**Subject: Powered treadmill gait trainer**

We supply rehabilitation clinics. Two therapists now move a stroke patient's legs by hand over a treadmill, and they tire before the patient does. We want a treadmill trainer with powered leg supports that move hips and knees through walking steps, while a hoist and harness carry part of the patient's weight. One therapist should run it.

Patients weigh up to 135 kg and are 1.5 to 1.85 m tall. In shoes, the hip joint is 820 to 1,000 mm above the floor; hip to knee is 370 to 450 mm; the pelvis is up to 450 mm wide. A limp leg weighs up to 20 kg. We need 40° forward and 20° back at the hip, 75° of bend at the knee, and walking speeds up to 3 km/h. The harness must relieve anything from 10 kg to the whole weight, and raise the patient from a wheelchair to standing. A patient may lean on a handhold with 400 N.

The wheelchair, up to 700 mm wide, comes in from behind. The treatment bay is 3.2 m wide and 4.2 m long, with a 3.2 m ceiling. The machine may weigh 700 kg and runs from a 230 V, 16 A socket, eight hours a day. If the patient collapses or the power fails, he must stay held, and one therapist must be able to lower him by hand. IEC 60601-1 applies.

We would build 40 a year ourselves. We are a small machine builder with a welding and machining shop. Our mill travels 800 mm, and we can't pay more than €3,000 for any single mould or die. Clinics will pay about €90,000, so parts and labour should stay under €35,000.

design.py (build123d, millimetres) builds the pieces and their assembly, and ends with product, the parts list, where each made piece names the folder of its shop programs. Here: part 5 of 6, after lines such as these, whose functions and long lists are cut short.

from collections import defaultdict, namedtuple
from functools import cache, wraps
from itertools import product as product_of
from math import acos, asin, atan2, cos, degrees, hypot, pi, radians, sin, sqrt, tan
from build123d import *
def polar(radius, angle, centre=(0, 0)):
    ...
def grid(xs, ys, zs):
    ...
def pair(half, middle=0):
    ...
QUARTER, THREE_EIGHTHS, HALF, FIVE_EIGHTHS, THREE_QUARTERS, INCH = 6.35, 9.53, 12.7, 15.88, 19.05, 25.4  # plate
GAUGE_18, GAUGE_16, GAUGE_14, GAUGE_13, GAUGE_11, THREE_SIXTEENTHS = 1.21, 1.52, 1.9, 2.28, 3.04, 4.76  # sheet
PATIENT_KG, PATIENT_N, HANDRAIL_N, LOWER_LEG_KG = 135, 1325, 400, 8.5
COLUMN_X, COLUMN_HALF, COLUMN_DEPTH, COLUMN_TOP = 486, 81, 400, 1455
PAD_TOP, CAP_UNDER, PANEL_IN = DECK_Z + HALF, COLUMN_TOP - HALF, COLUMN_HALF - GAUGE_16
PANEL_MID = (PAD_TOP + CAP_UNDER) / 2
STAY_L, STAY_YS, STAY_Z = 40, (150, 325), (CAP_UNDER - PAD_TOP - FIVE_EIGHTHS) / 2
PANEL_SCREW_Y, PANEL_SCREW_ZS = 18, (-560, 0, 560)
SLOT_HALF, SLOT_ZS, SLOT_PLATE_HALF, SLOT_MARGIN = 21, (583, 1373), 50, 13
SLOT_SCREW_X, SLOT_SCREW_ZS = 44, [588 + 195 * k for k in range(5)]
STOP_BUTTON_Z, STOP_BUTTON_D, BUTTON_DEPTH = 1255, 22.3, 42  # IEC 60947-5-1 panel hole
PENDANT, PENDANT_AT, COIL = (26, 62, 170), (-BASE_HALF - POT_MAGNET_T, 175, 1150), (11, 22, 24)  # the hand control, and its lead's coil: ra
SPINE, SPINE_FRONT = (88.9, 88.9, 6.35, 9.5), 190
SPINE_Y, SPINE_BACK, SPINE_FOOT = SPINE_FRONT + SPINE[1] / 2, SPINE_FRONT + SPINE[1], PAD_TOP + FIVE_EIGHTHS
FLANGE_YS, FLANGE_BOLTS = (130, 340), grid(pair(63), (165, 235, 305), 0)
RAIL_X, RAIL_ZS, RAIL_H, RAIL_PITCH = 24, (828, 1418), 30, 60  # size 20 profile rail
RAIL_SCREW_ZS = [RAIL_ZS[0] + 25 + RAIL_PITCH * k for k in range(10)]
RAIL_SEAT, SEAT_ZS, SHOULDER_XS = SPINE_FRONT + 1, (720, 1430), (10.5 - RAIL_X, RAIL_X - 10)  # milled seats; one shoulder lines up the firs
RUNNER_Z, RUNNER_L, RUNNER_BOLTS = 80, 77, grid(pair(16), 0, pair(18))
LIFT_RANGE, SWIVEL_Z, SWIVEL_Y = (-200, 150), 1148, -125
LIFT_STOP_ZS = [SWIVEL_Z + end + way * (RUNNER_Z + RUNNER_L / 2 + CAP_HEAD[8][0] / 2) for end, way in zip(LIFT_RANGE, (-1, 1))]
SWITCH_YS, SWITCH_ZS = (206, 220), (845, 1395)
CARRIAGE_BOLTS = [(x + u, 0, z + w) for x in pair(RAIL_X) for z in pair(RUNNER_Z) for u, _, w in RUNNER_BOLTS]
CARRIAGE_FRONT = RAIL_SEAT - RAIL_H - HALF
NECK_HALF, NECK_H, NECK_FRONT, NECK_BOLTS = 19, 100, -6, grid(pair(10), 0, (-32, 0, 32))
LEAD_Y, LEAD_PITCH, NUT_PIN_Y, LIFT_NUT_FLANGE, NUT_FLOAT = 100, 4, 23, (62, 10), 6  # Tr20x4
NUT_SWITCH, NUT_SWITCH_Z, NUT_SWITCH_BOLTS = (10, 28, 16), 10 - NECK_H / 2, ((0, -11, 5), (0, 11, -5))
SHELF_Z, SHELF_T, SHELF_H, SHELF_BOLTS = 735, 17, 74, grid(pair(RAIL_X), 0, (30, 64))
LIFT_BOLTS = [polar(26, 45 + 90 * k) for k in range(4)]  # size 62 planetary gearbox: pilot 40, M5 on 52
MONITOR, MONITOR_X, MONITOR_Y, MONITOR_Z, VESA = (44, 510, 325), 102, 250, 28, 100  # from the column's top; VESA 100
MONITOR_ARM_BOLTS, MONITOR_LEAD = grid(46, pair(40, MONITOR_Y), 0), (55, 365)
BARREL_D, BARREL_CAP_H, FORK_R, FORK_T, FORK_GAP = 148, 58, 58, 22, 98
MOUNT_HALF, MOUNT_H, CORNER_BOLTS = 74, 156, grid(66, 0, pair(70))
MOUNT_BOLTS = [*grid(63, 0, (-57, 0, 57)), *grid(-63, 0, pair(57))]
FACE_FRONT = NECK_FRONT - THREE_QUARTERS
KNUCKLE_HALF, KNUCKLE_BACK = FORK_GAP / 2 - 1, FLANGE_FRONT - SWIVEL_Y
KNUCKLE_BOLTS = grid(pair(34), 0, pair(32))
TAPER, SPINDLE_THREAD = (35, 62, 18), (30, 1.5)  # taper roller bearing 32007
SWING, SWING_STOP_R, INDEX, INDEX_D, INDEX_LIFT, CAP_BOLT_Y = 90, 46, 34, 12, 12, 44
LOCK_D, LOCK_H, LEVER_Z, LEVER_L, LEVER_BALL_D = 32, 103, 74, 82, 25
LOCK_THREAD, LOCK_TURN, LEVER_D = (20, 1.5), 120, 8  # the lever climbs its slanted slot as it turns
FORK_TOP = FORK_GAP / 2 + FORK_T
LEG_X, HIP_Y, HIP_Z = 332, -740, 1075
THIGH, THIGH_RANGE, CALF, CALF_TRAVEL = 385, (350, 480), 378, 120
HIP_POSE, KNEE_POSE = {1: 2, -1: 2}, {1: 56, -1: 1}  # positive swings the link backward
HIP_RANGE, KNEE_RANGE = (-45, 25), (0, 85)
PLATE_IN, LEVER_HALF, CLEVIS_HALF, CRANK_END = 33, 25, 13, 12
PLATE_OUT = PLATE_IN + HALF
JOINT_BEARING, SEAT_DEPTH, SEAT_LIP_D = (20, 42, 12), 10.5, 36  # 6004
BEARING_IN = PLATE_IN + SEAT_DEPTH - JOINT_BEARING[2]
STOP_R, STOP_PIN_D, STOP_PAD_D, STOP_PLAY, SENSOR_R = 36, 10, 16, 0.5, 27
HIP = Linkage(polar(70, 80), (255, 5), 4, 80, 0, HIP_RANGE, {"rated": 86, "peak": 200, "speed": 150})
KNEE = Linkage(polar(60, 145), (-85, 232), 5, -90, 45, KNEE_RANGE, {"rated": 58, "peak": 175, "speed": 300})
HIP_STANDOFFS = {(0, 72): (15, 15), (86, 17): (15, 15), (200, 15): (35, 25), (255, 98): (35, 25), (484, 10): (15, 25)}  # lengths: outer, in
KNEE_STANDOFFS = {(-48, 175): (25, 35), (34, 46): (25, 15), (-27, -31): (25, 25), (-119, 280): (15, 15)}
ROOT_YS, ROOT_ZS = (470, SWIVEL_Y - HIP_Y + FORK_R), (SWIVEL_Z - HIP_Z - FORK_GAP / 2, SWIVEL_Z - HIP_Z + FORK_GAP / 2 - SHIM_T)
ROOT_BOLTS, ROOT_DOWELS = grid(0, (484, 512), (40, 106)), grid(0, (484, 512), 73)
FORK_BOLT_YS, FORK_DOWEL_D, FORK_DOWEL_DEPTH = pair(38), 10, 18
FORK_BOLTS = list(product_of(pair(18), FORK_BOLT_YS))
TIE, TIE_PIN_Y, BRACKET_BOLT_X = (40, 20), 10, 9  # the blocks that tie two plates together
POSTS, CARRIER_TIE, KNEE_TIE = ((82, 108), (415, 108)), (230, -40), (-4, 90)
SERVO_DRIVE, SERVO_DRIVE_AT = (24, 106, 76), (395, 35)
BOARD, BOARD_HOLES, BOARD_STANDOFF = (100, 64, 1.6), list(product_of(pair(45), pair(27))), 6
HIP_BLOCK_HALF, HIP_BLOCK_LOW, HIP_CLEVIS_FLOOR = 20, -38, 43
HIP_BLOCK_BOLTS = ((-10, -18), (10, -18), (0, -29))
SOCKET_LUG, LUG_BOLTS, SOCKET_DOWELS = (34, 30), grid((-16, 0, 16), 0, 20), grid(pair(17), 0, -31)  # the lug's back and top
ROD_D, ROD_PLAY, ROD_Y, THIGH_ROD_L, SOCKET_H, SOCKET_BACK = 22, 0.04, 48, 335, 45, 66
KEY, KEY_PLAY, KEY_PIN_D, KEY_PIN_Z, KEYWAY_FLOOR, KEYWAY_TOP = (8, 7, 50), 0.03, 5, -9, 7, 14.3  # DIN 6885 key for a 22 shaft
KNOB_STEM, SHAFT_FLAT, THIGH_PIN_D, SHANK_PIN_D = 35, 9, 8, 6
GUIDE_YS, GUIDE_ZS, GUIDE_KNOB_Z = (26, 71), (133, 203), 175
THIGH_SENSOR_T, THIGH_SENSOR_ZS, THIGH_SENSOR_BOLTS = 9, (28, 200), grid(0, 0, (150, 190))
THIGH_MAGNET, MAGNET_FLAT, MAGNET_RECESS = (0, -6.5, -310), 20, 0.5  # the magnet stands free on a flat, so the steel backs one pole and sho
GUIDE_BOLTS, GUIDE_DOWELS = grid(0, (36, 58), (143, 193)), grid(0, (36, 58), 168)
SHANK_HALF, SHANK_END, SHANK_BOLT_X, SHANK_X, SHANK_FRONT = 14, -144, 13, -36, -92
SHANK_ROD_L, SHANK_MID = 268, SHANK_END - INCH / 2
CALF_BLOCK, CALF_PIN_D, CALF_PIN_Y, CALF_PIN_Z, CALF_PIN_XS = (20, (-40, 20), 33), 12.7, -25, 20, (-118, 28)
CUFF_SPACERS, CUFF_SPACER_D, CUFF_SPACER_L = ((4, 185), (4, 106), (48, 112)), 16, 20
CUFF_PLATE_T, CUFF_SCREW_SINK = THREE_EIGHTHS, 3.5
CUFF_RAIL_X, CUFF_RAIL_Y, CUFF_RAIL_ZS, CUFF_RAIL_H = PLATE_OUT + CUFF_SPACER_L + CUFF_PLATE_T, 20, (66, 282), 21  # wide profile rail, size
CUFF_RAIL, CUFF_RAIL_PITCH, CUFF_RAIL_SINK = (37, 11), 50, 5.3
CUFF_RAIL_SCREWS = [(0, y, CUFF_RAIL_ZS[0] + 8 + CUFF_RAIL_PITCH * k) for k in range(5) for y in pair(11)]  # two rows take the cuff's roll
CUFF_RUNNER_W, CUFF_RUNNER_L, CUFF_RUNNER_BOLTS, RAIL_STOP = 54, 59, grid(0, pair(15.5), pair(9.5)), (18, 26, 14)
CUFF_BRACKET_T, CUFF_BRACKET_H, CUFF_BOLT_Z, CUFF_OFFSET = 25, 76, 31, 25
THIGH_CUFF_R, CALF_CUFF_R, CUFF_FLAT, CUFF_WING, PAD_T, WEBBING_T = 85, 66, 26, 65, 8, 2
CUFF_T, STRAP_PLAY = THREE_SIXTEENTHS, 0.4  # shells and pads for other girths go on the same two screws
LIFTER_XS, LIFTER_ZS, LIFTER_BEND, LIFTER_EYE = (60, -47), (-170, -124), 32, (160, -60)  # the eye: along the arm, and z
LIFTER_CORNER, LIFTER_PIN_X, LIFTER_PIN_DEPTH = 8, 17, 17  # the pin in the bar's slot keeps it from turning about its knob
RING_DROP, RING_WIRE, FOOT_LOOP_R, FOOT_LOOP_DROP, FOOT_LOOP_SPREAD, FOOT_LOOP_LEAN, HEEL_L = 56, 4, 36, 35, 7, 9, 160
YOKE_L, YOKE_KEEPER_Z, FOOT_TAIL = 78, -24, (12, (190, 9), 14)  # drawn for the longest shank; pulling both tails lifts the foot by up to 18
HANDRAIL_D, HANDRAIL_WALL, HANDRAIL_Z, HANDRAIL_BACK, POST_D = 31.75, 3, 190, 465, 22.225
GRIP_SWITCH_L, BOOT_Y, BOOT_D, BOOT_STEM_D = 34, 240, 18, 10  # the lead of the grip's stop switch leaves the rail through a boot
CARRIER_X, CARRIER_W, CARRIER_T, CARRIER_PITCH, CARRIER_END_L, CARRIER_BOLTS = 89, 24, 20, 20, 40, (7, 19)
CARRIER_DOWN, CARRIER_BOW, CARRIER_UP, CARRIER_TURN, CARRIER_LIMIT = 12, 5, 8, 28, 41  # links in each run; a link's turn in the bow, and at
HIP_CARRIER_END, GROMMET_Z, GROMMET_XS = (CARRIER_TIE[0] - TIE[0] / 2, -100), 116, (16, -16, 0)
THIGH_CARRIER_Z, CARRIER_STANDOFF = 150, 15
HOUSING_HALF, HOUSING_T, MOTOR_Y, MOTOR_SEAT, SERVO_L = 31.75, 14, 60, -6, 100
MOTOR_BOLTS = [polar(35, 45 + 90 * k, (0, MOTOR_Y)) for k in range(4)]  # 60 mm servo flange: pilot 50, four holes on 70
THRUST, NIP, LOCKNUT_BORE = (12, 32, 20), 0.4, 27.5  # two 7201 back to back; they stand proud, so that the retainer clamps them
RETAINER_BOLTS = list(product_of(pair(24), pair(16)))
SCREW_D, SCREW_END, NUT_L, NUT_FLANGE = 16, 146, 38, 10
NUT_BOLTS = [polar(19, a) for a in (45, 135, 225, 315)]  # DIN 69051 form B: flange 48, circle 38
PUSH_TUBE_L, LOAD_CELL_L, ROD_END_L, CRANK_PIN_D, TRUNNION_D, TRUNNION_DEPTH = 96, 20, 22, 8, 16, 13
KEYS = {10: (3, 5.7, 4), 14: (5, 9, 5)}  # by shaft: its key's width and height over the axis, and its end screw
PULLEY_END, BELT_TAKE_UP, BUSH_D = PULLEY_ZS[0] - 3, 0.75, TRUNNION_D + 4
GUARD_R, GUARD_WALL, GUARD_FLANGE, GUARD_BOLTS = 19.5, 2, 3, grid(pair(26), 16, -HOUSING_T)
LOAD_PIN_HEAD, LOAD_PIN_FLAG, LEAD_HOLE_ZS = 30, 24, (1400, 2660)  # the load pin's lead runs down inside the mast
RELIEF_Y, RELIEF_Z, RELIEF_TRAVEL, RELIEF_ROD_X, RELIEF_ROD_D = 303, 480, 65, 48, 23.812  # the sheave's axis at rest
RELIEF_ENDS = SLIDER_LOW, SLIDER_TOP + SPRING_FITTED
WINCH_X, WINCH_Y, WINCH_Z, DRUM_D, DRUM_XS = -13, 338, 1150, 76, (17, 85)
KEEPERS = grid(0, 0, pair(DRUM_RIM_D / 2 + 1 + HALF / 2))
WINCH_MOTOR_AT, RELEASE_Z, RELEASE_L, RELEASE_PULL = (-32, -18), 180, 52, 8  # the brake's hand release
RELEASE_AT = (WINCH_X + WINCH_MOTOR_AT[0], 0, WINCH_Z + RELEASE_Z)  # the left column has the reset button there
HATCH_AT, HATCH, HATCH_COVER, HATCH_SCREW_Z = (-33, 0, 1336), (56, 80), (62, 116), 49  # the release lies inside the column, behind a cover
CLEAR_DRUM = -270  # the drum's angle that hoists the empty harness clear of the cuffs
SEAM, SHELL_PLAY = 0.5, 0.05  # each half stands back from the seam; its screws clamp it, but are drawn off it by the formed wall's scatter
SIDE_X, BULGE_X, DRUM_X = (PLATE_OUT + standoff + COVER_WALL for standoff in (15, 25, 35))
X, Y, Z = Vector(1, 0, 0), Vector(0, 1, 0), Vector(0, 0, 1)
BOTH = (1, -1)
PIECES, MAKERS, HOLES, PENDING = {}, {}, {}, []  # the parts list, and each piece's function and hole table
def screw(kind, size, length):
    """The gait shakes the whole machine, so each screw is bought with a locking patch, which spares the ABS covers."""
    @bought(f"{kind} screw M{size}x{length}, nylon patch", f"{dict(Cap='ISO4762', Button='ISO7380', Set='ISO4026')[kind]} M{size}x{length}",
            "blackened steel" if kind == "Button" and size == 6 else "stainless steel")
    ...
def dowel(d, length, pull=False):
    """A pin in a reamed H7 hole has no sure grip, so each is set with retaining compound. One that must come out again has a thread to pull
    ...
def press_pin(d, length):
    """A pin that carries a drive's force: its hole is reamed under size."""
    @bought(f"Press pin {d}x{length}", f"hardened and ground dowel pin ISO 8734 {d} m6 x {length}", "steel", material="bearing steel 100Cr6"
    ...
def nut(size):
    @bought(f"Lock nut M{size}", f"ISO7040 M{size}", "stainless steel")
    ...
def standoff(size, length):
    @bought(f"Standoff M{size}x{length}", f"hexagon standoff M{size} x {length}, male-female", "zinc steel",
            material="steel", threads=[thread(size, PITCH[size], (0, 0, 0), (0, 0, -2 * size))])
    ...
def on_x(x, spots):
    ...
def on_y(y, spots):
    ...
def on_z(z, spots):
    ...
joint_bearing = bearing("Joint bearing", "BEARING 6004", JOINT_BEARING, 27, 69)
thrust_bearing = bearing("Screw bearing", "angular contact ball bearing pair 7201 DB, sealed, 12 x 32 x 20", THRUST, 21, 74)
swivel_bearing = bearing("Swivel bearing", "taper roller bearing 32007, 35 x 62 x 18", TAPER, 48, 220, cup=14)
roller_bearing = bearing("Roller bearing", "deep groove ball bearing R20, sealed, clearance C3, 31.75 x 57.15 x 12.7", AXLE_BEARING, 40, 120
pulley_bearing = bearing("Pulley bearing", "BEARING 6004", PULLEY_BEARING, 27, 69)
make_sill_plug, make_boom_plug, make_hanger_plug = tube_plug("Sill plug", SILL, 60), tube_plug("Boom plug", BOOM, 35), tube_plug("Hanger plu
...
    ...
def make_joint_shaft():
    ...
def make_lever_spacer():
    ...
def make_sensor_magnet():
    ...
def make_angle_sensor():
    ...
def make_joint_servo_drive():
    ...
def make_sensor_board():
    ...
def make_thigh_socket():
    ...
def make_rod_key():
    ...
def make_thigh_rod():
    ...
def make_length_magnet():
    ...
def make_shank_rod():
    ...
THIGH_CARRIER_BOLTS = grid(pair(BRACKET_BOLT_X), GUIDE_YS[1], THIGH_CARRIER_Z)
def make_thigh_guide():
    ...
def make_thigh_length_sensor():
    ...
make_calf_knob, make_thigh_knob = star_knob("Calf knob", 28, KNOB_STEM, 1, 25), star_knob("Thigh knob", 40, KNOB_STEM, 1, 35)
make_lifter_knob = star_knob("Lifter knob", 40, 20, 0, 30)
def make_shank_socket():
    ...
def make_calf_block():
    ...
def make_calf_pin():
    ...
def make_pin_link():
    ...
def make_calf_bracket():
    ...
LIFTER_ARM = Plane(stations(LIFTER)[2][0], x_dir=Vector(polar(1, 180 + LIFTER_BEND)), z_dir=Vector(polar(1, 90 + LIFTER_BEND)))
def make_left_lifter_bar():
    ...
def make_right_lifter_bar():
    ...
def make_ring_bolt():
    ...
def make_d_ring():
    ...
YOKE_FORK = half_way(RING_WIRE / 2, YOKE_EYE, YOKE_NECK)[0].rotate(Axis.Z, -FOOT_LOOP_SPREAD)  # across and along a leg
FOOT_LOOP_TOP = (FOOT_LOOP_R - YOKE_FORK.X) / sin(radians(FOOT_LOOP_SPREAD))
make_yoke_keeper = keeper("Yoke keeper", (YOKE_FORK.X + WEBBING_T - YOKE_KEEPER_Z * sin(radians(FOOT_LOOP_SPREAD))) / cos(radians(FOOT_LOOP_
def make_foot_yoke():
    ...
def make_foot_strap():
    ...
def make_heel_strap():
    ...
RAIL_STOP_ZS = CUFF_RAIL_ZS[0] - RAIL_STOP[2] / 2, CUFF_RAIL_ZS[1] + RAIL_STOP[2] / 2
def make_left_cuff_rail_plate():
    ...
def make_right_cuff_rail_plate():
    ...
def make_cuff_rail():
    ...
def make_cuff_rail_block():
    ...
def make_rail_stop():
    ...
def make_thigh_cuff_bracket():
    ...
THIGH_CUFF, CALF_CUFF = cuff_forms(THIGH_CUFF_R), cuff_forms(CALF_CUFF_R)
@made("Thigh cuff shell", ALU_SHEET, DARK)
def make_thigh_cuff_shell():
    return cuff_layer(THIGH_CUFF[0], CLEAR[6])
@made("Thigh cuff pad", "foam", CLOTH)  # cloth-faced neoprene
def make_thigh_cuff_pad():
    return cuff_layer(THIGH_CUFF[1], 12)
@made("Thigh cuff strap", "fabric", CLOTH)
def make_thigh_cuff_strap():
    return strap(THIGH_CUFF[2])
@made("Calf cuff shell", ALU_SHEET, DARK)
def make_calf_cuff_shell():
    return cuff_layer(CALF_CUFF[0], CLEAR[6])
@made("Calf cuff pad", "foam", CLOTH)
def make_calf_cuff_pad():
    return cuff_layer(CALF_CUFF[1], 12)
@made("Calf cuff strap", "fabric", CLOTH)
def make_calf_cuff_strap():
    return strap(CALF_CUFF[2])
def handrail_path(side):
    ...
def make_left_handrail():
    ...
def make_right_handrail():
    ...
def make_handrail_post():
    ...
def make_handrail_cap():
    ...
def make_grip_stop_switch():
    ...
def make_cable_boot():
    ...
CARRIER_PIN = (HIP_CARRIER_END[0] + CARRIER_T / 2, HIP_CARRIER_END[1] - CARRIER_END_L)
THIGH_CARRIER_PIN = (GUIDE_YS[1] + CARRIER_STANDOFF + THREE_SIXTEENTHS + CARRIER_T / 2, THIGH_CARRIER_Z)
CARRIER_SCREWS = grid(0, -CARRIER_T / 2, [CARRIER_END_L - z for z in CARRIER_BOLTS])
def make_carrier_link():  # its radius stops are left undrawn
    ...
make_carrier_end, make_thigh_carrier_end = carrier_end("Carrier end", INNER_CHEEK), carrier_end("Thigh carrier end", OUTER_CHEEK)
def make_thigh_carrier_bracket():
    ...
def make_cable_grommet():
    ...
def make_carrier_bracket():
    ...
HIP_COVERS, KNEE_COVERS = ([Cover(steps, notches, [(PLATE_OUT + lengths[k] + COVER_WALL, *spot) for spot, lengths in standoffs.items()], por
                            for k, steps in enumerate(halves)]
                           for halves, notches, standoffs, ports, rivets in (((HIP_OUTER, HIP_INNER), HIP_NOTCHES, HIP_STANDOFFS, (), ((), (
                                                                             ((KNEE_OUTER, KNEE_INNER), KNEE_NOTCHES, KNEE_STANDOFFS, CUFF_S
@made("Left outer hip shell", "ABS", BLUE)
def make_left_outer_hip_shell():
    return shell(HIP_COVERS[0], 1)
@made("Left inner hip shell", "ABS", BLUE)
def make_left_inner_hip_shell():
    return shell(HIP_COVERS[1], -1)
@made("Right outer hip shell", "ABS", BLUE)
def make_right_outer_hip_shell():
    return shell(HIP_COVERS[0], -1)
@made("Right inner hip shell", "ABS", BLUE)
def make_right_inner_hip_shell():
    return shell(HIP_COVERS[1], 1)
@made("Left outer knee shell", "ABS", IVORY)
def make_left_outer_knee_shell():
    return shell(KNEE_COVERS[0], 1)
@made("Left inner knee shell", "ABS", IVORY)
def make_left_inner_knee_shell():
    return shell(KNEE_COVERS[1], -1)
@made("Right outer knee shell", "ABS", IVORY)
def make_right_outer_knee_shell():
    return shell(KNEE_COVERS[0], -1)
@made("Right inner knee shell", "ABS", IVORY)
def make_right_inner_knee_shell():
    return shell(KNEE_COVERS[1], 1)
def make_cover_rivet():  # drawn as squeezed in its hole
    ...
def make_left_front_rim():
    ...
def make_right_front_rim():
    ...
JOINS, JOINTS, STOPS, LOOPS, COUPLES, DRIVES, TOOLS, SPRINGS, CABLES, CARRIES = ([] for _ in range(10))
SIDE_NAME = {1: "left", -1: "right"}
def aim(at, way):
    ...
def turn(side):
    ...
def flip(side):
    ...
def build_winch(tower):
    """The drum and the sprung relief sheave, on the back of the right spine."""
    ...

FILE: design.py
def build_column(top, side):
    name = SIDE_NAME[side]
    lift, carried, spindle = f"{name} lift", f"{name} carriage", f"{name} lift screw"
    tower = top.aside(f"{name} tower", Pos(side * COLUMN_X, 0, 0))
    spine = tower.put(make_spine, (0, SPINE_Y, 0), weld=tower.put(make_spine_flange, (0, 0, PAD_TOP)))
    cap = tower.put(make_monitor_cap_plate if side > 0 else make_mast_cap_plate, (0, 0, CAP_UNDER), weld=spine)
    for y, way in product_of(STAY_YS, BOTH):
        tower.put(make_panel_stay, Pos(0, y, PANEL_MID + STAY_Z) * turn(way), -Z, weld=cap)
    if side < 0:
        for way, z in zip((-1, 1), RELIEF_ENDS):
            tower.put(make_relief_bracket, (0, RELIEF_Y, RELIEF_Z + z + way * HALF / 2), Y, weld=spine)
        bracket = tower.put(make_winch_bracket, (WINCH_X, WINCH_Y, WINCH_Z), Y, weld=spine)
        tower.fit(make_rope_keeper, [Vector(WINCH_X + THREE_EIGHTHS, WINCH_Y, WINCH_Z) + spot for spot in KEEPERS], X, weld=bracket)
        tower.fit(make_lead_bushing, [(-SPINE[0] / 2, SPINE_Y, LEAD_HOLE_ZS[0])], -X, press=spine)
        build_winch(tower)
    tower.put(make_lift_shelf, (0, LEAD_Y, SHELF_Z), -Y)
    tower.screws("Cap", 6, 25, [(x, RAIL_SEAT - SHELF_T, z + SHELF_Z) for x, _, z in SHELF_BOLTS], -Y)
    runners = []
    for x in pair(RAIL_X):
        tower.put(make_lift_rail, Pos(x, RAIL_SEAT, 0) * Rot(0, 0, -90), -Y)
        runners += [tower.put(make_lift_rail_block, Pos(x, RAIL_SEAT, z) * Rot(0, 0, -90), body=carried, also=True) for z in pair(RUNNER_Z, SWIVEL_Z)]
    tower.screws("Cap", 5, 16, grid(pair(RAIL_X), RAIL_SEAT - 9, RAIL_SCREW_ZS[:3] + RAIL_SCREW_ZS[8:]), -Y, travel=40)
    tower.screws("Cap", 5, 16, grid(pair(RAIL_X), RAIL_SEAT - 9, RAIL_SCREW_ZS[3:8]), -Y, travel=40)
    tower.steps[-1]["aside"] = {runner: [0, 0, end] for runner, end in zip(runners, 2 * LIFT_RANGE)}
    stops = tower.screws("Cap", 8, 10, grid(0, SPINE_FRONT, LIFT_STOP_ZS), -Y, travel=200)
    for z in SWITCH_ZS:
        tower.put(make_limit_sensor, (SPINE[0] / 2, 0, z), X)
    tower.screws("Cap", 4, 16, grid(SPINE[0] / 2 + 10, SWITCH_YS, SWITCH_ZS), X)

    carriage = tower.aside("carriage", Pos(0, 0, SWIVEL_Z), carried)
    neck = carriage.put(make_carriage_neck)
    carriage.put(make_carriage_plate, (0, CARRIAGE_FRONT, 0), Y)
    carriage.screws("Cap", 10, 30, on_y(CARRIAGE_FRONT + HALF, NECK_BOLTS), Y)
    tower.mount(carriage, -Y, 200)
    tower.screws("Cap", 5, 20, [(x, CARRIAGE_FRONT, z + SWIVEL_Z) for x, _, z in CARRIAGE_BOLTS], -Y, carried)
    lead = tower.put(make_lift_nut, (0, LEAD_Y, SWIVEL_Z - NECK_H / 2), -Y, 130, carried), tower.put(make_lift_screw, (0, LEAD_Y, SHELF_Z + 36), -Z, body=spindle)
    tower.detour(Z * -525, Y * -200)
    tower.fit(make_shoulder_screw, grid(0, pair(NUT_PIN_Y, LEAD_Y), SWIVEL_Z - NECK_H / 2), -Z, body=carried)
    switch = tower.within(Pos(-NECK_HALF, LEAD_Y, SWIVEL_Z + NUT_SWITCH_Z), carried)
    switch.put(make_nut_switch, way=-X)
    switch.screws("Cap", 3, 16, on_x(-NUT_SWITCH[0], NUT_SWITCH_BOLTS), -X)
    coupling = tower.put(make_lift_coupling, (0, LEAD_Y, SHELF_Z + 16), -Z, body=spindle, clamp=lead[1])
    motor = tower.put(make_lift_motor, (0, LEAD_Y, SHELF_Z), -Z), tower.put(make_lift_motor_shaft, (0, LEAD_Y, SHELF_Z), body=spindle, also=True, clamp=coupling)
    tower.screws("Cap", 5, 25, [(x, y + LEAD_Y, SHELF_Z + SHELF_T) for x, y in LIFT_BOLTS], Z)
    tower.detour(Z * 70, Y * -200)
    tower.joint(lift, "slide", "base", carried, (0, LEAD_Y, SWIVEL_Z), Z, LIFT_RANGE, zip(runners, stops),
                after={"drum": CLEAR_DRUM, f"{name} hip": HIP_RANGE[0] / 2 - HIP_POSE[side], f"{name} knee": KNEE_RANGE[1] - KNEE_POSE[side]})  # at the low end, the controller keeps the leg bent clear of the belt
    tower.joint(spindle, "hinge", "base", spindle, (0, LEAD_Y, SHELF_Z), Z)
    COUPLES.append({"follows": spindle, "drive": lift, "ratio": -360 / LEAD_PITCH, "between": lead[::-1], "unit": True})
    DRIVES.append({"joint": lift, "by": motor, "rated": 3000, "peak": 4500, "speed": 10})
    top.mount(tower, Z, 100)

    column = top.within(tower.frame)
    column.bolts(10, 30, on_z(SPINE_FOOT, FLANGE_BOLTS), Z)
    front, middle = column.aside(f"{name} front panel"), sum(SLOT_ZS) / 2
    panel = front.put(make_front_panel, (0, GAUGE_16, PANEL_MID))
    front.rivet_nuts(3, grid(pair(SLOT_SCREW_X), GAUGE_16, SLOT_SCREW_ZS), -Y, panel)
    heights = [PANEL_MID + z for z in PANEL_SCREW_ZS]
    for way in BOTH:
        front.rivet_nuts(4, grid(way * PANEL_IN, PANEL_SCREW_Y, heights), X * way, panel)
        front.put(make_slot_plate, Pos(0, GAUGE_16, middle) * flip(way), -Y)
    front.screws("Button", 3, 10, grid(pair(SLOT_SCREW_X), GAUGE_16 - GAUGE_18, SLOT_SCREW_ZS), -Y)
    column.mount(front, -Y, 60)
    for way in BOTH:
        column.put(make_slot_lip, Pos(0, 0, middle) * flip(way), glue=panel)
        column.detour(Y * 8, X * way * 28, Y * 20, X * way * 60)
    back = column.aside(f"{name} back panel", Pos(0, COLUMN_DEPTH - GAUGE_16, 0))
    panel = back.put(make_back_panel if side > 0 else make_winch_back_panel, Pos(0, 0, PANEL_MID) * turn(-1))
    for way in BOTH:
        back.rivet_nuts(4, grid(way * PANEL_IN, GAUGE_16 - PANEL_SCREW_Y, heights), X * way, panel)
    for make, (x, _, z) in [(make_emergency_stop_button, (0, 0, STOP_BUTTON_Z)), *[(make_reset_button, RELEASE_AT)] * (side > 0)]:
        back.fit(make, [(x, 0, z)], Y, 50)
        back.fit(make_stop_button_nut, [(x, -GAUGE_14, z)], -Y, 50)
    column.mount(back, Y, 80)
    if side < 0:
        stem = on_y(WINCH_Y + WINCH_MOTOR_AT[1] + RELEASE_L, [RELEASE_AT])[0]
        column.put(make_release_knob, Plane(stem, x_dir=Z, z_dir=Y).location, Y, body="brake release")  # pulled, it stops the machine and lets the patient down without power
        hatch = column.within(Pos(HATCH_AT) * Pos(0, COLUMN_DEPTH - GAUGE_16, 0))
        hatch.rivet_nuts(4, grid(0, 0, pair(HATCH_SCREW_Z)), Y, panel)
        hatch.put(make_release_cover, way=Y)
        hatch.fit(make_thumb_screw, grid(0, GAUGE_16, pair(HATCH_SCREW_Z)), Y)
    for way in BOTH:
        flank = column.put(make_side_panel, Pos(0, COLUMN_DEPTH / 2, PANEL_MID) * flip(way) * Pos(COLUMN_HALF, 0, 0) * Rot(0, 0, 90), X * way)
        column.screws("Button", 5, 8, grid(way * COLUMN_HALF, STAY_YS, pair(STAY_Z, PANEL_MID)), X * way)
        column.screws("Button", 4, 12, grid(way * COLUMN_HALF, (PANEL_SCREW_Y, COLUMN_DEPTH - PANEL_SCREW_Y), heights), X * way)
    if side > 0:
        column.put(make_lead_bushing, (*MONITOR_LEAD, COLUMN_TOP), press=cap)
        screen = column.aside("monitor")
        screen.put(make_monitor_arm, (0, 0, COLUMN_TOP))
        screen.put(make_monitor, (MONITOR_X, MONITOR_Y, COLUMN_TOP + MONITOR_Z), X)
        screen.screws("Button", 4, 10, grid(MONITOR_X - 3, pair(VESA / 2, MONITOR_Y), pair(VESA / 2, COLUMN_TOP + MONITOR_Z)), -X)
        column.mount(screen, Z, 200)
        column.screws("Cap", 6, 16, on_z(COLUMN_TOP + 6, MONITOR_ARM_BOLTS), Z)
    else:
        pendant = top.aside("hand control", Pos(*PENDANT_AT))
        pendant.put(make_hand_control)
        pendant.fit(make_pot_magnet, [(0, 0, 0)], X, magnet=flank)
        top.mount(pendant, -X, 40)


def build_swivel(top, side):
    name = SIDE_NAME[side]
    carried, arm, lock = f"{name} carriage", f"{name} arm", f"{name} lock"
    swivel = top.within(Pos(side * COLUMN_X, SWIVEL_Y, SWIVEL_Z), arm)
    swivel.put(make_carriage_face, Pos(0, FACE_FRONT - SWIVEL_Y, 0) * flip(side), -Y, body=carried)
    swivel.screws("Cap", 10, 30, on_y(FACE_FRONT - SWIVEL_Y + 10.5, NECK_BOLTS), -Y, carried)
    knuckle = swivel.aside(f"{name} knuckle", flip(side), carried)
    body = knuckle.put(make_swivel_block)
    knuckle.put(make_swivel_flange, (0, KNUCKLE_BACK, 0), Y)
    knuckle.screws("Cap", 8, 25, on_y(KNUCKLE_BACK + FIVE_EIGHTHS - 8.5, KNUCKLE_BOLTS), Y)
    pin, cones = knuckle.fit(dowel(8, 30), [(*polar(SWING_STOP_R, SWING / 2), 15 - KNUCKLE_HALF)], -Z, glue=body)[0], []
    for way in BOTH:
        seat = aim((0, 0, way * (FORK_GAP / 2 - TAPER[2])), Z * way)
        knuckle.put(swivel_bearing[1], seat, Z * way, press=body)
        cones.append(knuckle.put(swivel_bearing[0], seat, body=arm, also=True))
    swivel.mount(knuckle, -Y, 80)
    for size, length, spots in ((8, 30, MOUNT_BOLTS), (6, 25, CORNER_BOLTS)):
        swivel.screws("Cap", size, length, [(side * x, KNUCKLE_BACK, z) for x, _, z in spots], -Y, carried)
    forks = {way: swivel.put(make_fork_plate, turn(side) * Rot(90 - 90 * way, 0, 0) * Pos(0, 0, FORK_GAP / 2), Z * way) for way in BOTH}
    swivel.put(make_swivel_spindle, way=-Z, travel=170, press=cones)
    swivel.put(make_spindle_locknut, (0, 0, FORK_TOP))
    index = Pos(-side * INDEX, INDEX, FORK_TOP) * Rot(0, 0, (180 - LOCK_TURN) * (side < 0))  # both levers swing on the side away from the column
    plunger = swivel.put(make_swivel_lock_body, index), swivel.put(make_swivel_lock_pin, index, body=lock, also=True)
    locked = swivel.steps.pop()
    for way, make in ((1, make_left_barrel_cap if side > 0 else make_right_barrel_cap), (-1, make_lower_barrel_cap)):
        swivel.put(make, flip(way) * Pos(0, 0, FORK_TOP), Z * way)
        swivel.screws("Cap", 6, 45, grid(0, pair(CAP_BOLT_Y), way * (FORK_TOP + BARREL_CAP_H - 23)), Z * way, travel=90)
    swivel.steps.append(locked)
    handle = swivel.within(index, lock).fit(make_swivel_lock_lever, [(0.03 - INDEX_D / 2, 0, LEVER_Z)], -X)[0]
    swivel.joint(f"{name} swing", "hinge", carried, arm, (0, 0, 0), Z * side, (0, SWING), [(forks[-side], pin)] * 2, after={lock: LOCK_TURN}, holds_by=[plunger[1], body])
    swivel.joint(lock, "screw", arm, lock, index.position, Z, (0, LOCK_TURN), [(handle, plunger[0])] * 2, pitch=INDEX_LIFT * 360 / LOCK_TURN)


def build_lever(unit, linkage, pose, make_lever, link):
    """Lever, shaft and bearings of a hip or knee."""
    lever = unit.aside("lever", Rot(pose, 0, 0), link)
    crank, rings, pads = lever.put(make_lever), {}, []
    shaft = lever.put(make_joint_shaft, way=X)
    lever.fit(screw("Set", 6, 10), [(0, SHAFT_FLAT + 10, 0)], Y)
    lever.fit(make_sensor_magnet, [(PLATE_IN + SEAT_DEPTH - 3, 0, 0)], X, glue=shaft)
    stop = polar(STOP_R, linkage.stop_angle)
    stop_pin = lever.fit(dowel(STOP_PIN_D, 90), [(-45, *stop)], X, 90, glue=crank)
    for way in BOTH:
        lever.fit(make_lever_spacer, [(way * LEVER_HALF, 0, 0)], X * way)
        seat = aim((way * BEARING_IN, 0, 0), X * way)
        lever.put(joint_bearing[0], seat, X * way, press=shaft)
        rings[way] = lever.put(joint_bearing[1], seat, body=unit.body, also=True)
        pads += lever.fit(make_stop_pad, [(way * PLATE_IN, *stop)], X * way, press=stop_pin)
    return lever, crank, rings, pads[0]


def build_joint(unit, lever, joint, linkage, pose):
    """The actuator of a hip or knee, pinned to its lever and ready to go between the plates."""
    line = Vector(linkage.crank).rotate(Axis.Z, pose) - Vector(linkage.trunnion)
    case, ram, spindle, rotor = (f"{joint} {part}" for part in ("actuator", "push rod", "screw", "rotor"))
    drive = unit.aside("actuator", Pos(0, *linkage.trunnion) * Rot(degrees(atan2(-line.X, line.Y)), 0, 0), case)
    flange, seat = line.length - ROD_END_L - LOAD_CELL_L - PUSH_TUBE_L, (0, 0, HOUSING_T - THRUST[2])
    housing = drive.put(make_actuator_housing)
    for way in BOTH:
        drive.fit(make_trunnion_pin, [(way * HOUSING_HALF, 0, 0)], X * way, press=housing)
    drive.put(thrust_bearing[1], seat, press=housing)
    race = drive.put(thrust_bearing[0], seat, body=spindle, also=True)
    drive.put(make_bearing_retainer, (0, 0, HOUSING_T))
    drive.screws("Cap", 4, 16, on_z(HOUSING_T + QUARTER, RETAINER_BOLTS), Z)
    push = drive.aside("push rod", Pos(0, 0, flange), ram)
    make_ball_screw, make_ball_nut = ball_screw(linkage.lead)
    balls = push.put(make_ball_screw, (0, 0, -flange), body=spindle, press=race), push.put(make_ball_nut, also=True)
    push.put(make_push_tube, travel=100)
    push.screws("Cap", 5, 20, on_z(-NUT_FLANGE, NUT_BOLTS), -Z)
    drive.mount(push, Z, 130)
    drive.fit(make_screw_locknut, [seat], -Z, body=spindle)
    drive.put(make_load_cell, (0, 0, flange + PUSH_TUBE_L), body=ram)
    drive.put(make_rod_end, (0, 0, line.length), body=ram)
    motor = drive.put(make_servo_motor, (0, MOTOR_Y, MOTOR_SEAT)), drive.put(make_servo_rotor, (0, MOTOR_Y, MOTOR_SEAT), body=rotor, also=True)
    drive.bolts(4, 16, on_z(MOTOR_SEAT + 8, MOTOR_BOLTS), Z)
    stage = drive.aside("belt stage")  # both pulleys have flanges, so they slide on with their belt
    wheels = stage.put(make_servo_pulley, (0, MOTOR_Y, 0), body=rotor), stage.put(make_screw_pulley, way=-Z, body=spindle)
    belt = stage.put(make_toothed_belt, in_place="wound")
    drive.mount(stage, -Z, 30)
    for bore, y, body in ((14, MOTOR_Y, rotor), (10, 0, spindle)):
        drive.screws("Button", KEYS[bore][2], 10, [(0, y, PULLEY_END)], -Z, body)
    drive.put(make_belt_guard, way=-Z)
    drive.screws("Button", 4, 10, on_z(-HOUSING_T - GUARD_FLANGE, GUARD_BOLTS), -Z)
    lever.mount(drive, Vector(0, *linkage.crank).normalized(), 40)
    pin = lever.fit(make_crank_pin, [(-LEVER_HALF, *linkage.crank)], X)
    lever.detour(X * -60)
    lever.put(make_crank_clip, Plane((LEVER_HALF + 0.32, *linkage.crank), x_dir=-Z, z_dir=X).location, travel=20, snap=pin)

    unit.joint(joint, "hinge", unit.body, lever.body, (0, 0, 0), X, [end - pose for end in linkage.range])
    drive.joint(case, "hinge", unit.body, case, (0, 0, 0), X)
    drive.joint(ram, "slide", case, ram, (0, 0, flange), Z)
    drive.joint(spindle, "hinge", case, spindle, (0, 0, 0), Z)
    drive.joint(rotor, "hinge", case, rotor, (0, MOTOR_Y, 0), Z)
    LOOPS.append({"between": [ram, lever.body], "at": lever.point((0, *linkage.crank)), "axis": [1, 0, 0]})
    COUPLES.extend([{"follows": spindle, "drive": ram, "ratio": -360 / linkage.lead, "between": balls, "unit": True},
                    {"follows": rotor, "drive": spindle, "between": wheels, "belt": belt}])
    DRIVES.append({"joint": joint, "by": motor, **linkage.rating})
    return drive, push


def side_plate(unit, way, make, linkage):
    group = unit.aside(f"plate {'AB'[way > 0]}")
    plate = group.put(make)
    group.put(make_trunnion_bush, aim((way * (HOUSING_HALF + 0.25), *linkage.trunnion), X * way), X * way, press=plate)
    return group, plate

def close_joint(unit, joint, linkage, pose, plates, rings, pad, standoffs, covers, side):
    """The sensor, stops, standoffs and shells of a hip or knee. Returns the shells by their side."""
    JOINS.extend([rings[way], plates[way], "glue"] for way in BOTH)
    STOPS.extend({"joint": joint, "at": end - pose, "between": [pad, plates[1]]} for end in linkage.range)
    unit.put(make_angle_sensor, Pos(PLATE_OUT, 0, 0) * Rot(linkage.sensor_angle, 0, 0), X)
    unit.screws("Cap", 3, 10, on_x(PLATE_OUT + 3, sensor_bolts(linkage.sensor_angle)), X)
    shells, (name, kind) = {}, joint.split()
    for k, way in enumerate((side, -side)):
        for spot, lengths in standoffs.items():
            unit.fit(standoff(4, lengths[k]), [(way * PLATE_OUT, *spot)], X * way)
        shells[way] = unit.put(MAKERS[f"{name.title()} {('outer', 'inner')[k]} {kind} shell"], way=X * way, travel=100)
        unit.screws("Button", 4, 10, [(way * (x + SHELL_PLAY), y, z) for x, y, z in covers[k].fixings], X * way)
    return shells


def build_hip(top, side):
    name = SIDE_NAME[side]
    joint, thigh = f"{name} hip", f"{name} upper thigh"
    hip = top.aside(joint, Pos(side * LEG_X, HIP_Y, HIP_Z), f"{name} arm")
    lever, crank, rings, pad = build_lever(hip, HIP, HIP_POSE[side], make_hip_lever, thigh)
    lever.fit(dowel(6, 20), on_y(HIP_BLOCK_HALF - 10, SOCKET_DOWELS), Y, glue=crank)
    stem = lever.aside("rod")
    socket, bar = stem.put(make_thigh_socket), stem.put(make_thigh_rod, (0, ROD_Y, 0), -Z)
    stem.fit(press_pin(THIGH_PIN_D, 2 * LEVER_HALF), [(-LEVER_HALF, ROD_Y, -SOCKET_H / 2)], X, 60, press=socket)
    stem.fit(make_length_magnet, [Y * ROD_Y + THIGH_MAGNET], -Y, glue=bar)
    lever.mount(stem, Y, 40)
    lever.screws("Cap", 6, 45, on_y(5 - HIP_BLOCK_HALF, HIP_BLOCK_BOLTS), -Y)
    lever.screws("Cap", 6, 25, on_y(SOCKET_LUG[0], LUG_BOLTS), Y)
    drive, push = build_joint(hip, lever, joint, HIP, HIP_POSE[side])

    rail, path = hip.aside("handrail"), handrail_path(side)
    tube = rail.put(make_left_handrail if side > 0 else make_right_handrail)
    for y, z in POSTS:
        rail.put(make_handrail_post, (0, y, z + TIE[1] / 2), -Z, weld=tube)
    for spot in POSTS:
        rail.put(make_tie_block, (0, *spot), -Z)
    rail.screws("Cap", 10, 35, [(0, y, z - TIE[1] / 2) for y, z in POSTS], -Z)
    rail.put(make_cable_boot, (0, BOOT_Y, HANDRAIL_Z - HANDRAIL_D / 2), -Z, press=tube)
    for end, make in enumerate((make_handrail_cap, make_grip_stop_switch)):
        rail.fit(make, [path @ end], (path % end) * (2 * end - 1), glue=tube)
    CARRIES.append({"on": [tube], "newtons": HANDRAIL_N})

    plates = {}
    root = hip.put(make_arm_root)
    for way in (-1, 1):
        hip.fit(dowel(6, 20), on_x(way * (PLATE_IN - 10), ROOT_DOWELS), X * way, glue=root)
        group, plates[way] = side_plate(hip, way, make_hip_sensor_plate if way > 0 else make_hip_plain_plate, HIP)
        group.put(make_joint_servo_drive, Pos(way * PLATE_IN, *SERVO_DRIVE_AT) * turn(-way), X * -way)
        group.screws("Button", 4, 10, on_x(way * (PLATE_IN - 2), DRIVE_EARS), X * -way)
        hip.mount(group, X * way, 90)
        hip.screws("Cap", 8, 30, on_x(way * PLATE_OUT, ROOT_BOLTS), X * way)
        if way < 0:
            hip.mount(lever, X, 90)
            hip.mount(rail, Z, 60)
            hip.put(make_tie_block, (0, *CARRIER_TIE), -Z)
        hip.screws("Cap", 6, 25, on_x(way * PLATE_OUT, tie_bolts(*POSTS, CARRIER_TIE)), X * way)
    hip.put(make_carrier_bracket, Pos(0, HIP_CARRIER_END[0] - THREE_SIXTEENTHS / 2, CARRIER_TIE[1]) * turn(side), -Z)
    hip.screws("Cap", 4, 12, grid(pair(BRACKET_BOLT_X), HIP_CARRIER_END[0] - THREE_SIXTEENTHS, CARRIER_TIE[1]), -Y)
    inward, under = X * -side, -side * (PLATE_OUT + BOARD_STANDOFF)
    hip.fit(standoff(3, BOARD_STANDOFF), on_x(-side * PLATE_OUT, BOARD_BOLTS), inward)
    hip.put(make_sensor_board, Plane((under, *SERVO_DRIVE_AT), x_dir=Y, z_dir=inward).location, inward)
    hip.screws("Button", 3, 6, on_x(under - side * BOARD[2], BOARD_BOLTS), inward)
    close_joint(hip, joint, HIP, HIP_POSE[side], plates, rings, pad, HIP_STANDOFFS, HIP_COVERS, side)
    top.mount(hip, -Y, 140)
    top.put(make_root_shim, (side * LEG_X, SWIVEL_Y, HIP_Z + ROOT_ZS[1]), X * -side, body=hip.body)
    for way, z in zip((-1, 1), ROOT_ZS):
        seats = [(side * LEG_X, SWIVEL_Y + y, HIP_Z + z - way * FORK_DOWEL_DEPTH) for y in FORK_BOLT_YS]
        top.fit(dowel(FORK_DOWEL_D, FORK_DOWEL_DEPTH + FORK_T, pull=True), seats, Z * way, 50, hip.body, glue=root)
        top.screws("Cap", 8, 30, [(side * LEG_X + x, SWIVEL_Y + y, SWIVEL_Z + way * (FORK_TOP - 8.5)) for x, y in FORK_BOLTS], Z * way, hip.body, 110)
    return hip, drive, push, bar


def build_cuff(bench, limb, place, forms):
    cuff = bench.within(place)
    catch = cuff.put(make_buckle, buckle_place(forms[2]), -Z, 90)
    half = cuff.put(MAKERS[f"{limb} cuff shell"], way=Z, travel=90)
    cuff.screws("Button", 6, 16, grid(-WEBBING_T - CUFF_T, 0, pair(CUFF_BOLT_Z)), -X)
    cuff.put(MAKERS[f"{limb} cuff pad"], way=Z, travel=90, glue=half)
    cuff.put(MAKERS[f"{limb} cuff strap"], in_place="threaded", tie=catch)
    return half


def build_shank(lever, side):
    name, inward = SIDE_NAME[side], X * -side
    socket = lever.put(make_shank_socket, Pos(0, 0, SHANK_MID) * flip(side), -Z)
    lever.screws("Cap", 8, 45, grid(pair(SHANK_BOLT_X), 0, SHANK_END - INCH), -Z)
    bar = lever.put(make_shank_rod, Pos(side * SHANK_X, 0, SHANK_END) * turn(-1), -Z)
    lever.fit(press_pin(SHANK_PIN_D, 36), [(side * (SHANK_X + 17), 0, SHANK_MID)], inward, press=socket)
    calf = lever.aside("calf", Pos(0, 0, -CALF) * flip(side), f"{name} calf")
    slider = calf.put(make_calf_block, (SHANK_X, 0, 0))
    pins = grid(CALF_PIN_XS[0], CALF_PIN_Y, pair(CALF_PIN_Z))
    upper = calf.fit(make_calf_pin, pins, X, 120)[side > 0]
    calf.fit(make_calf_collar, [(CALF_PIN_XS[1] - 22, CALF_PIN_Y, side * CALF_PIN_Z)], X, glue=upper)
    for way in BOTH:
        calf.screws("Set", 6, 10, [(SHANK_X, CALF_PIN_Y, way * (CALF_PIN_Z + CALF_PIN_D / 2 + 10))], Z * way)
    calf.put(make_pin_link, (CALF_PIN_XS[1] + THREE_SIXTEENTHS / 2, CALF_PIN_Y, 0), X)
    calf.screws("Button", 6, 16, on_x(CALF_PIN_XS[1] + THREE_SIXTEENTHS, pins), X)
    calf.put(make_calf_bracket, (CALF_PIN_XS[0], 0, 0), -X)
    calf.screws("Cap", 6, 16, on_x(CALF_PIN_XS[0] - HALF + 6.5, pins), -X)
    cuff = build_cuff(calf, "Calf", Pos(CALF_PIN_XS[0] - HALF, 0, 0), CALF_CUFF)
    TOOLS.append({"on": cuff, "at": calf.point((CALF_PIN_XS[0] - HALF - CUFF_T, 0, 0)), "payload_kg": LOWER_LEG_KG})
    key = lever.put(make_rod_key, Pos(side * SHANK_X, -KEYWAY_FLOOR, -CALF) * flip(side) * turn(-1), -Y, body=calf.body)
    lever.mount(calf, -Z, 80)
    lever.fit(dowel(KEY_PIN_D, 32, pull=True), [(side * SHANK_X, -KEYWAY_FLOOR - 1, side * KEY_PIN_Z - CALF)], -Y, body=calf.body, glue=slider)
    lever.fit(make_calf_knob, [(side * SHANK_X, -KEYWAY_FLOOR - KEY[1] - KNOB_STEM, -CALF)], -Y, body=calf.body)
    lever.joint(f"{name} shank length", "slide", lever.body, calf.body, (side * SHANK_X, 0, -CALF), Z, (0, CALF_TRAVEL), [(key, bar)] * 2, holds_by=[key, bar])

    lifter, spot, normal = lever.aside("foot lifter"), *(Vector(side * v.X, v.Y, v.Z) for v in (LIFTER_ARM.from_local_coords(LIFTER_EYE), LIFTER_ARM.z_dir))
    lifter.put(make_left_lifter_bar if side > 0 else make_right_lifter_bar)
    lifter.put(make_ring_bolt, Plane(spot, x_dir=Z.cross(normal), z_dir=normal).location, normal)
    hang = Pos(spot + normal * 10) * Rot(FOOT_LOOP_LEAN, 0, 0)
    eye = lifter.put(make_d_ring, hang, also=True)
    lifter.fit(nut(6), [spot - normal * GAUGE_11], -normal)
    hang *= Pos(0, 0, -RING_DROP)
    leg = Rot(0, -FOOT_LOOP_SPREAD, 0) * Plane((YOKE_FORK.X + BAR_OUT, 0, -YOKE_L), x_dir=-Y, z_dir=-Z).location
    locks = [lifter.put(make_strap_adjuster, hang * turn(way) * leg, -Y) for way in BOTH]
    collar = lifter.put(make_yoke_keeper, hang * Pos(0, 0, YOKE_KEEPER_Z) * Rot(0, 0, 90), -Y)
    lifter.put(make_foot_yoke, hang, in_place="threaded", linked=eye, tie=locks, sew=collar)  # it runs through the ring and swings with it
    band = lifter.put(make_foot_strap, hang, in_place="threaded", tie=locks)
    lifter.put(make_heel_strap, hang * Pos(0, 0, 4 - FOOT_LOOP_TOP - FOOT_LOOP_DROP) * Rot(-FOOT_LOOP_LEAN, 0, 0), Y, sew=band)
    lever.fit(dowel(8, 20), [(side * LIFTER_PIN_X, SHANK_FRONT + LIFTER_PIN_DEPTH, SHANK_MID)], -Y, glue=socket)
    lever.mount(lifter, -Y, 40)
    lever.fit(make_lifter_knob, [(0, SHANK_FRONT - GAUGE_11, SHANK_MID)], -Y)


def build_knee(top, side, hip, bar):
    name, inward = SIDE_NAME[side], X * -side
    joint, floating = f"{name} knee", f"{name} thigh cuff"
    knee = top.aside(joint, hip.frame * Rot(HIP_POSE[side], 0, 0) * Pos(0, 0, -THIGH), f"{name} thigh")
    lever, _, rings, pad = build_lever(knee, KNEE, KNEE_POSE[side], make_knee_lever, f"{name} shank")
    drive, push = build_joint(knee, lever, joint, KNEE, KNEE_POSE[side])
    guide, plates = knee.put(make_thigh_guide), {}
    knee.put(make_thigh_length_sensor, (0, GUIDE_YS[0], 0), -Y)
    knee.screws("Cap", 3, 10, on_y(GUIDE_YS[0] - 4, THIGH_SENSOR_BOLTS), -Y)
    for way in (-1, 1):
        knee.fit(dowel(6, 20), on_x(way * (PLATE_IN - 10), GUIDE_DOWELS), X * way, glue=guide)
        group, plates[way] = side_plate(knee, way, make_knee_sensor_plate if way > 0 else make_knee_plain_plate, KNEE)
        knee.mount(group, X * way, 60)
        if way < 0:
            knee.mount(lever, X, 100)
            knee.put(make_tie_block, (0, *KNEE_TIE), X)
        knee.screws("Cap", 6, 25, on_x(way * PLATE_OUT, [*GUIDE_BOLTS, *tie_bolts(KNEE_TIE)]), X * way)
    key = top.within(knee.frame, knee.body).put(make_rod_key, (0, ROD_Y + KEYWAY_FLOOR, GUIDE_KNOB_Z), Y)
    top.mount(knee, Vector(knee.way(-Z)), 170)

    knee = top.within(knee.frame, knee.body)
    knee.fit(dowel(KEY_PIN_D, 16, pull=True), [(0, ROD_Y + KEYWAY_FLOOR + 1, GUIDE_KNOB_Z + KEY_PIN_Z)], Y, glue=guide)
    shells = close_joint(knee, joint, KNEE, KNEE_POSE[side], plates, rings, pad, KNEE_STANDOFFS, KNEE_COVERS, side)
    for way, make in ((1, make_left_front_rim), (-1, make_right_front_rim)):
        knee.put(make, way=-Y, glue=shells[way])
    for way, cover in zip((side, -side), KNEE_COVERS):
        knee.fit(make_cover_rivet, [(way * (x + SHELL_PLAY), y, z) for x, y, z in cover.rivets], X * way, press=shells[way])
    links = build_carrier(top, side, hip, knee)
    knee.fit(make_thigh_knob, [(0, ROD_Y + KEYWAY_FLOOR + KEY[1] + KNOB_STEM, GUIDE_KNOB_Z)], Y)
    knee.joint(f"{name} thigh length", "slide", f"{name} upper thigh", knee.body, (0, ROD_Y, GUIDE_KNOB_Z), -Z, [end - THIGH for end in THIGH_RANGE],
               [(key, bar)] * 2, holds_by=[key, bar], after={"drum": CLEAR_DRUM, f"{name} lift": LIFT_RANGE[1]})
    knee.put(make_cable_grommet, (0, 0, GROMMET_Z), Y, glue=shells[side])

    knee.fit(make_cuff_spacer, on_x(-side * PLATE_OUT, CUFF_SPACERS), inward)
    knee.put(make_left_cuff_rail_plate if side > 0 else make_right_cuff_rail_plate, (-side * (CUFF_RAIL_X - CUFF_PLATE_T / 2), 0, 0), inward)
    knee.screws("Button", 6, 40, on_x(-side * (CUFF_RAIL_X - CUFF_SCREW_SINK), CUFF_SPACERS), inward, travel=50)
    rail, low = knee.within(Pos(-side * CUFF_RAIL_X, CUFF_RAIL_Y, 0) * turn(-side)), CUFF_RAIL_ZS[0] + CUFF_RUNNER_L / 2
    rail.put(make_cuff_rail, way=X)
    runner = rail.put(make_cuff_rail_block, (0, 0, low), body=floating, also=True)
    rail.screws("Cap", 4, 16, on_x(CUFF_RAIL[1] - CUFF_RAIL_SINK, CUFF_RAIL_SCREWS[4:]), X)
    rail.screws("Cap", 4, 16, on_x(CUFF_RAIL[1] - CUFF_RAIL_SINK, CUFF_RAIL_SCREWS[:4]), X, travel=40)
    rail.steps[-1]["aside"] = {runner: rail.way(Z * 2 * CUFF_RAIL_PITCH)}
    ends = [rail.put(make_rail_stop, (0, 0, z), X) for z in RAIL_STOP_ZS]
    rail.screws("Cap", 4, 16, grid(10, 0, RAIL_STOP_ZS), X)
    rail.joint(floating, "slide", knee.body, floating, (CUFF_RAIL[1], 0, low), Z, (0, CUFF_RAIL_ZS[1] - CUFF_RAIL_ZS[0] - CUFF_RUNNER_L), [(runner, end) for end in ends], holds_by="load",
               after={"drum": CLEAR_DRUM})
    holder = knee.within(Pos(-side * (CUFF_RAIL_X + CUFF_RAIL_H), CUFF_RAIL_Y, low) * flip(side), floating)
    holder.put(make_thigh_cuff_bracket, way=-X, travel=30)
    holder.screws("Cap", 5, 16, on_x(-10, CUFF_RUNNER_BOLTS), -X, travel=40)
    holder.screws("Button", 4, 8, [(-CUFF_BRACKET_T / 2, -CUFF_OFFSET - CUFF_FLAT / 2, 0)], -Y)
    build_cuff(holder, "Thigh", Pos(-CUFF_BRACKET_T, -CUFF_OFFSET, 0), THIGH_CUFF)
    shank = top.within(lever.frame, lever.body)
    shank.name = name
    build_shank(shank, side)
    return knee, drive, push, links


def build_carrier(top, side, hip, knee):
    """The energy chain that hangs from the hip housing and rises to the thigh. Returns its links."""
    thigh, face = top.within(knee.frame, knee.body), GUIDE_YS[1] + CARRIER_STANDOFF
    thigh.fit(standoff(4, CARRIER_STANDOFF), THIGH_CARRIER_BOLTS, Y)
    thigh.put(make_thigh_carrier_bracket, Pos(0, face + THREE_SIXTEENTHS / 2, THIGH_CARRIER_Z) * turn(side), X * side)
    thigh.screws("Button", 4, 12, on_y(face + THREE_SIXTEENTHS, THIGH_CARRIER_BOLTS), Y)
    ends = [top.within(unit.frame * Pos(side * CARRIER_X, *pin), unit.body) for unit, pin in ((hip, CARRIER_PIN), (knee, THIGH_CARRIER_PIN))]
    for end, make in zip(ends[::-1], (make_thigh_carrier_end, make_carrier_end)):
        end.put(make, way=Y)
        end.screws("Button", 4, 8, on_y(2 - CARRIER_T / 2, CARRIER_SCREWS), Y, travel=60)
    headings = [0] * CARRIER_DOWN + [-CARRIER_TURN * (k + 1) for k in range(CARRIER_BOW)]
    hang = sum((Vector(polar(CARRIER_PITCH, heading - 90)) for heading in headings), Vector())
    span, rise = Vector(tuple(ends[1].frame.position - ends[0].frame.position)[1:]), CARRIER_UP * CARRIER_PITCH
    lean = degrees(atan2(span.Y, span.X) - atan2(hang.Y, hang.X) + acos((hang.length ** 2 + span.length ** 2 - rise ** 2) / (2 * hang.length * span.length)))
    back = span - hang.rotate(Axis.Z, lean)
    headings = [heading + lean for heading in headings] + [degrees(atan2(back.X, -back.Y))] * CARRIER_UP
    links, place, body = [], ends[0].frame, hip.body
    for k, bend in enumerate(b - a for a, b in zip([0, *headings], headings)):
        link = top.within(place * Rot(bend, 0, 0), f"{SIDE_NAME[side]} carrier {k + 1}")
        link.put(make_carrier_link, in_place="opened")
        link.joint(link.body, "hinge", body, link.body, (0, 0, 0), X, pair(CARRIER_LIMIT, -bend), limp=True)
        place, body = link.frame * Pos(0, 0, -CARRIER_PITCH), link.body
        links.append(link)
    LOOPS.append({"between": [body, knee.body], "at": ends[1].point((0, 0, 0)), "axis": [1, 0, 0]})
    return links
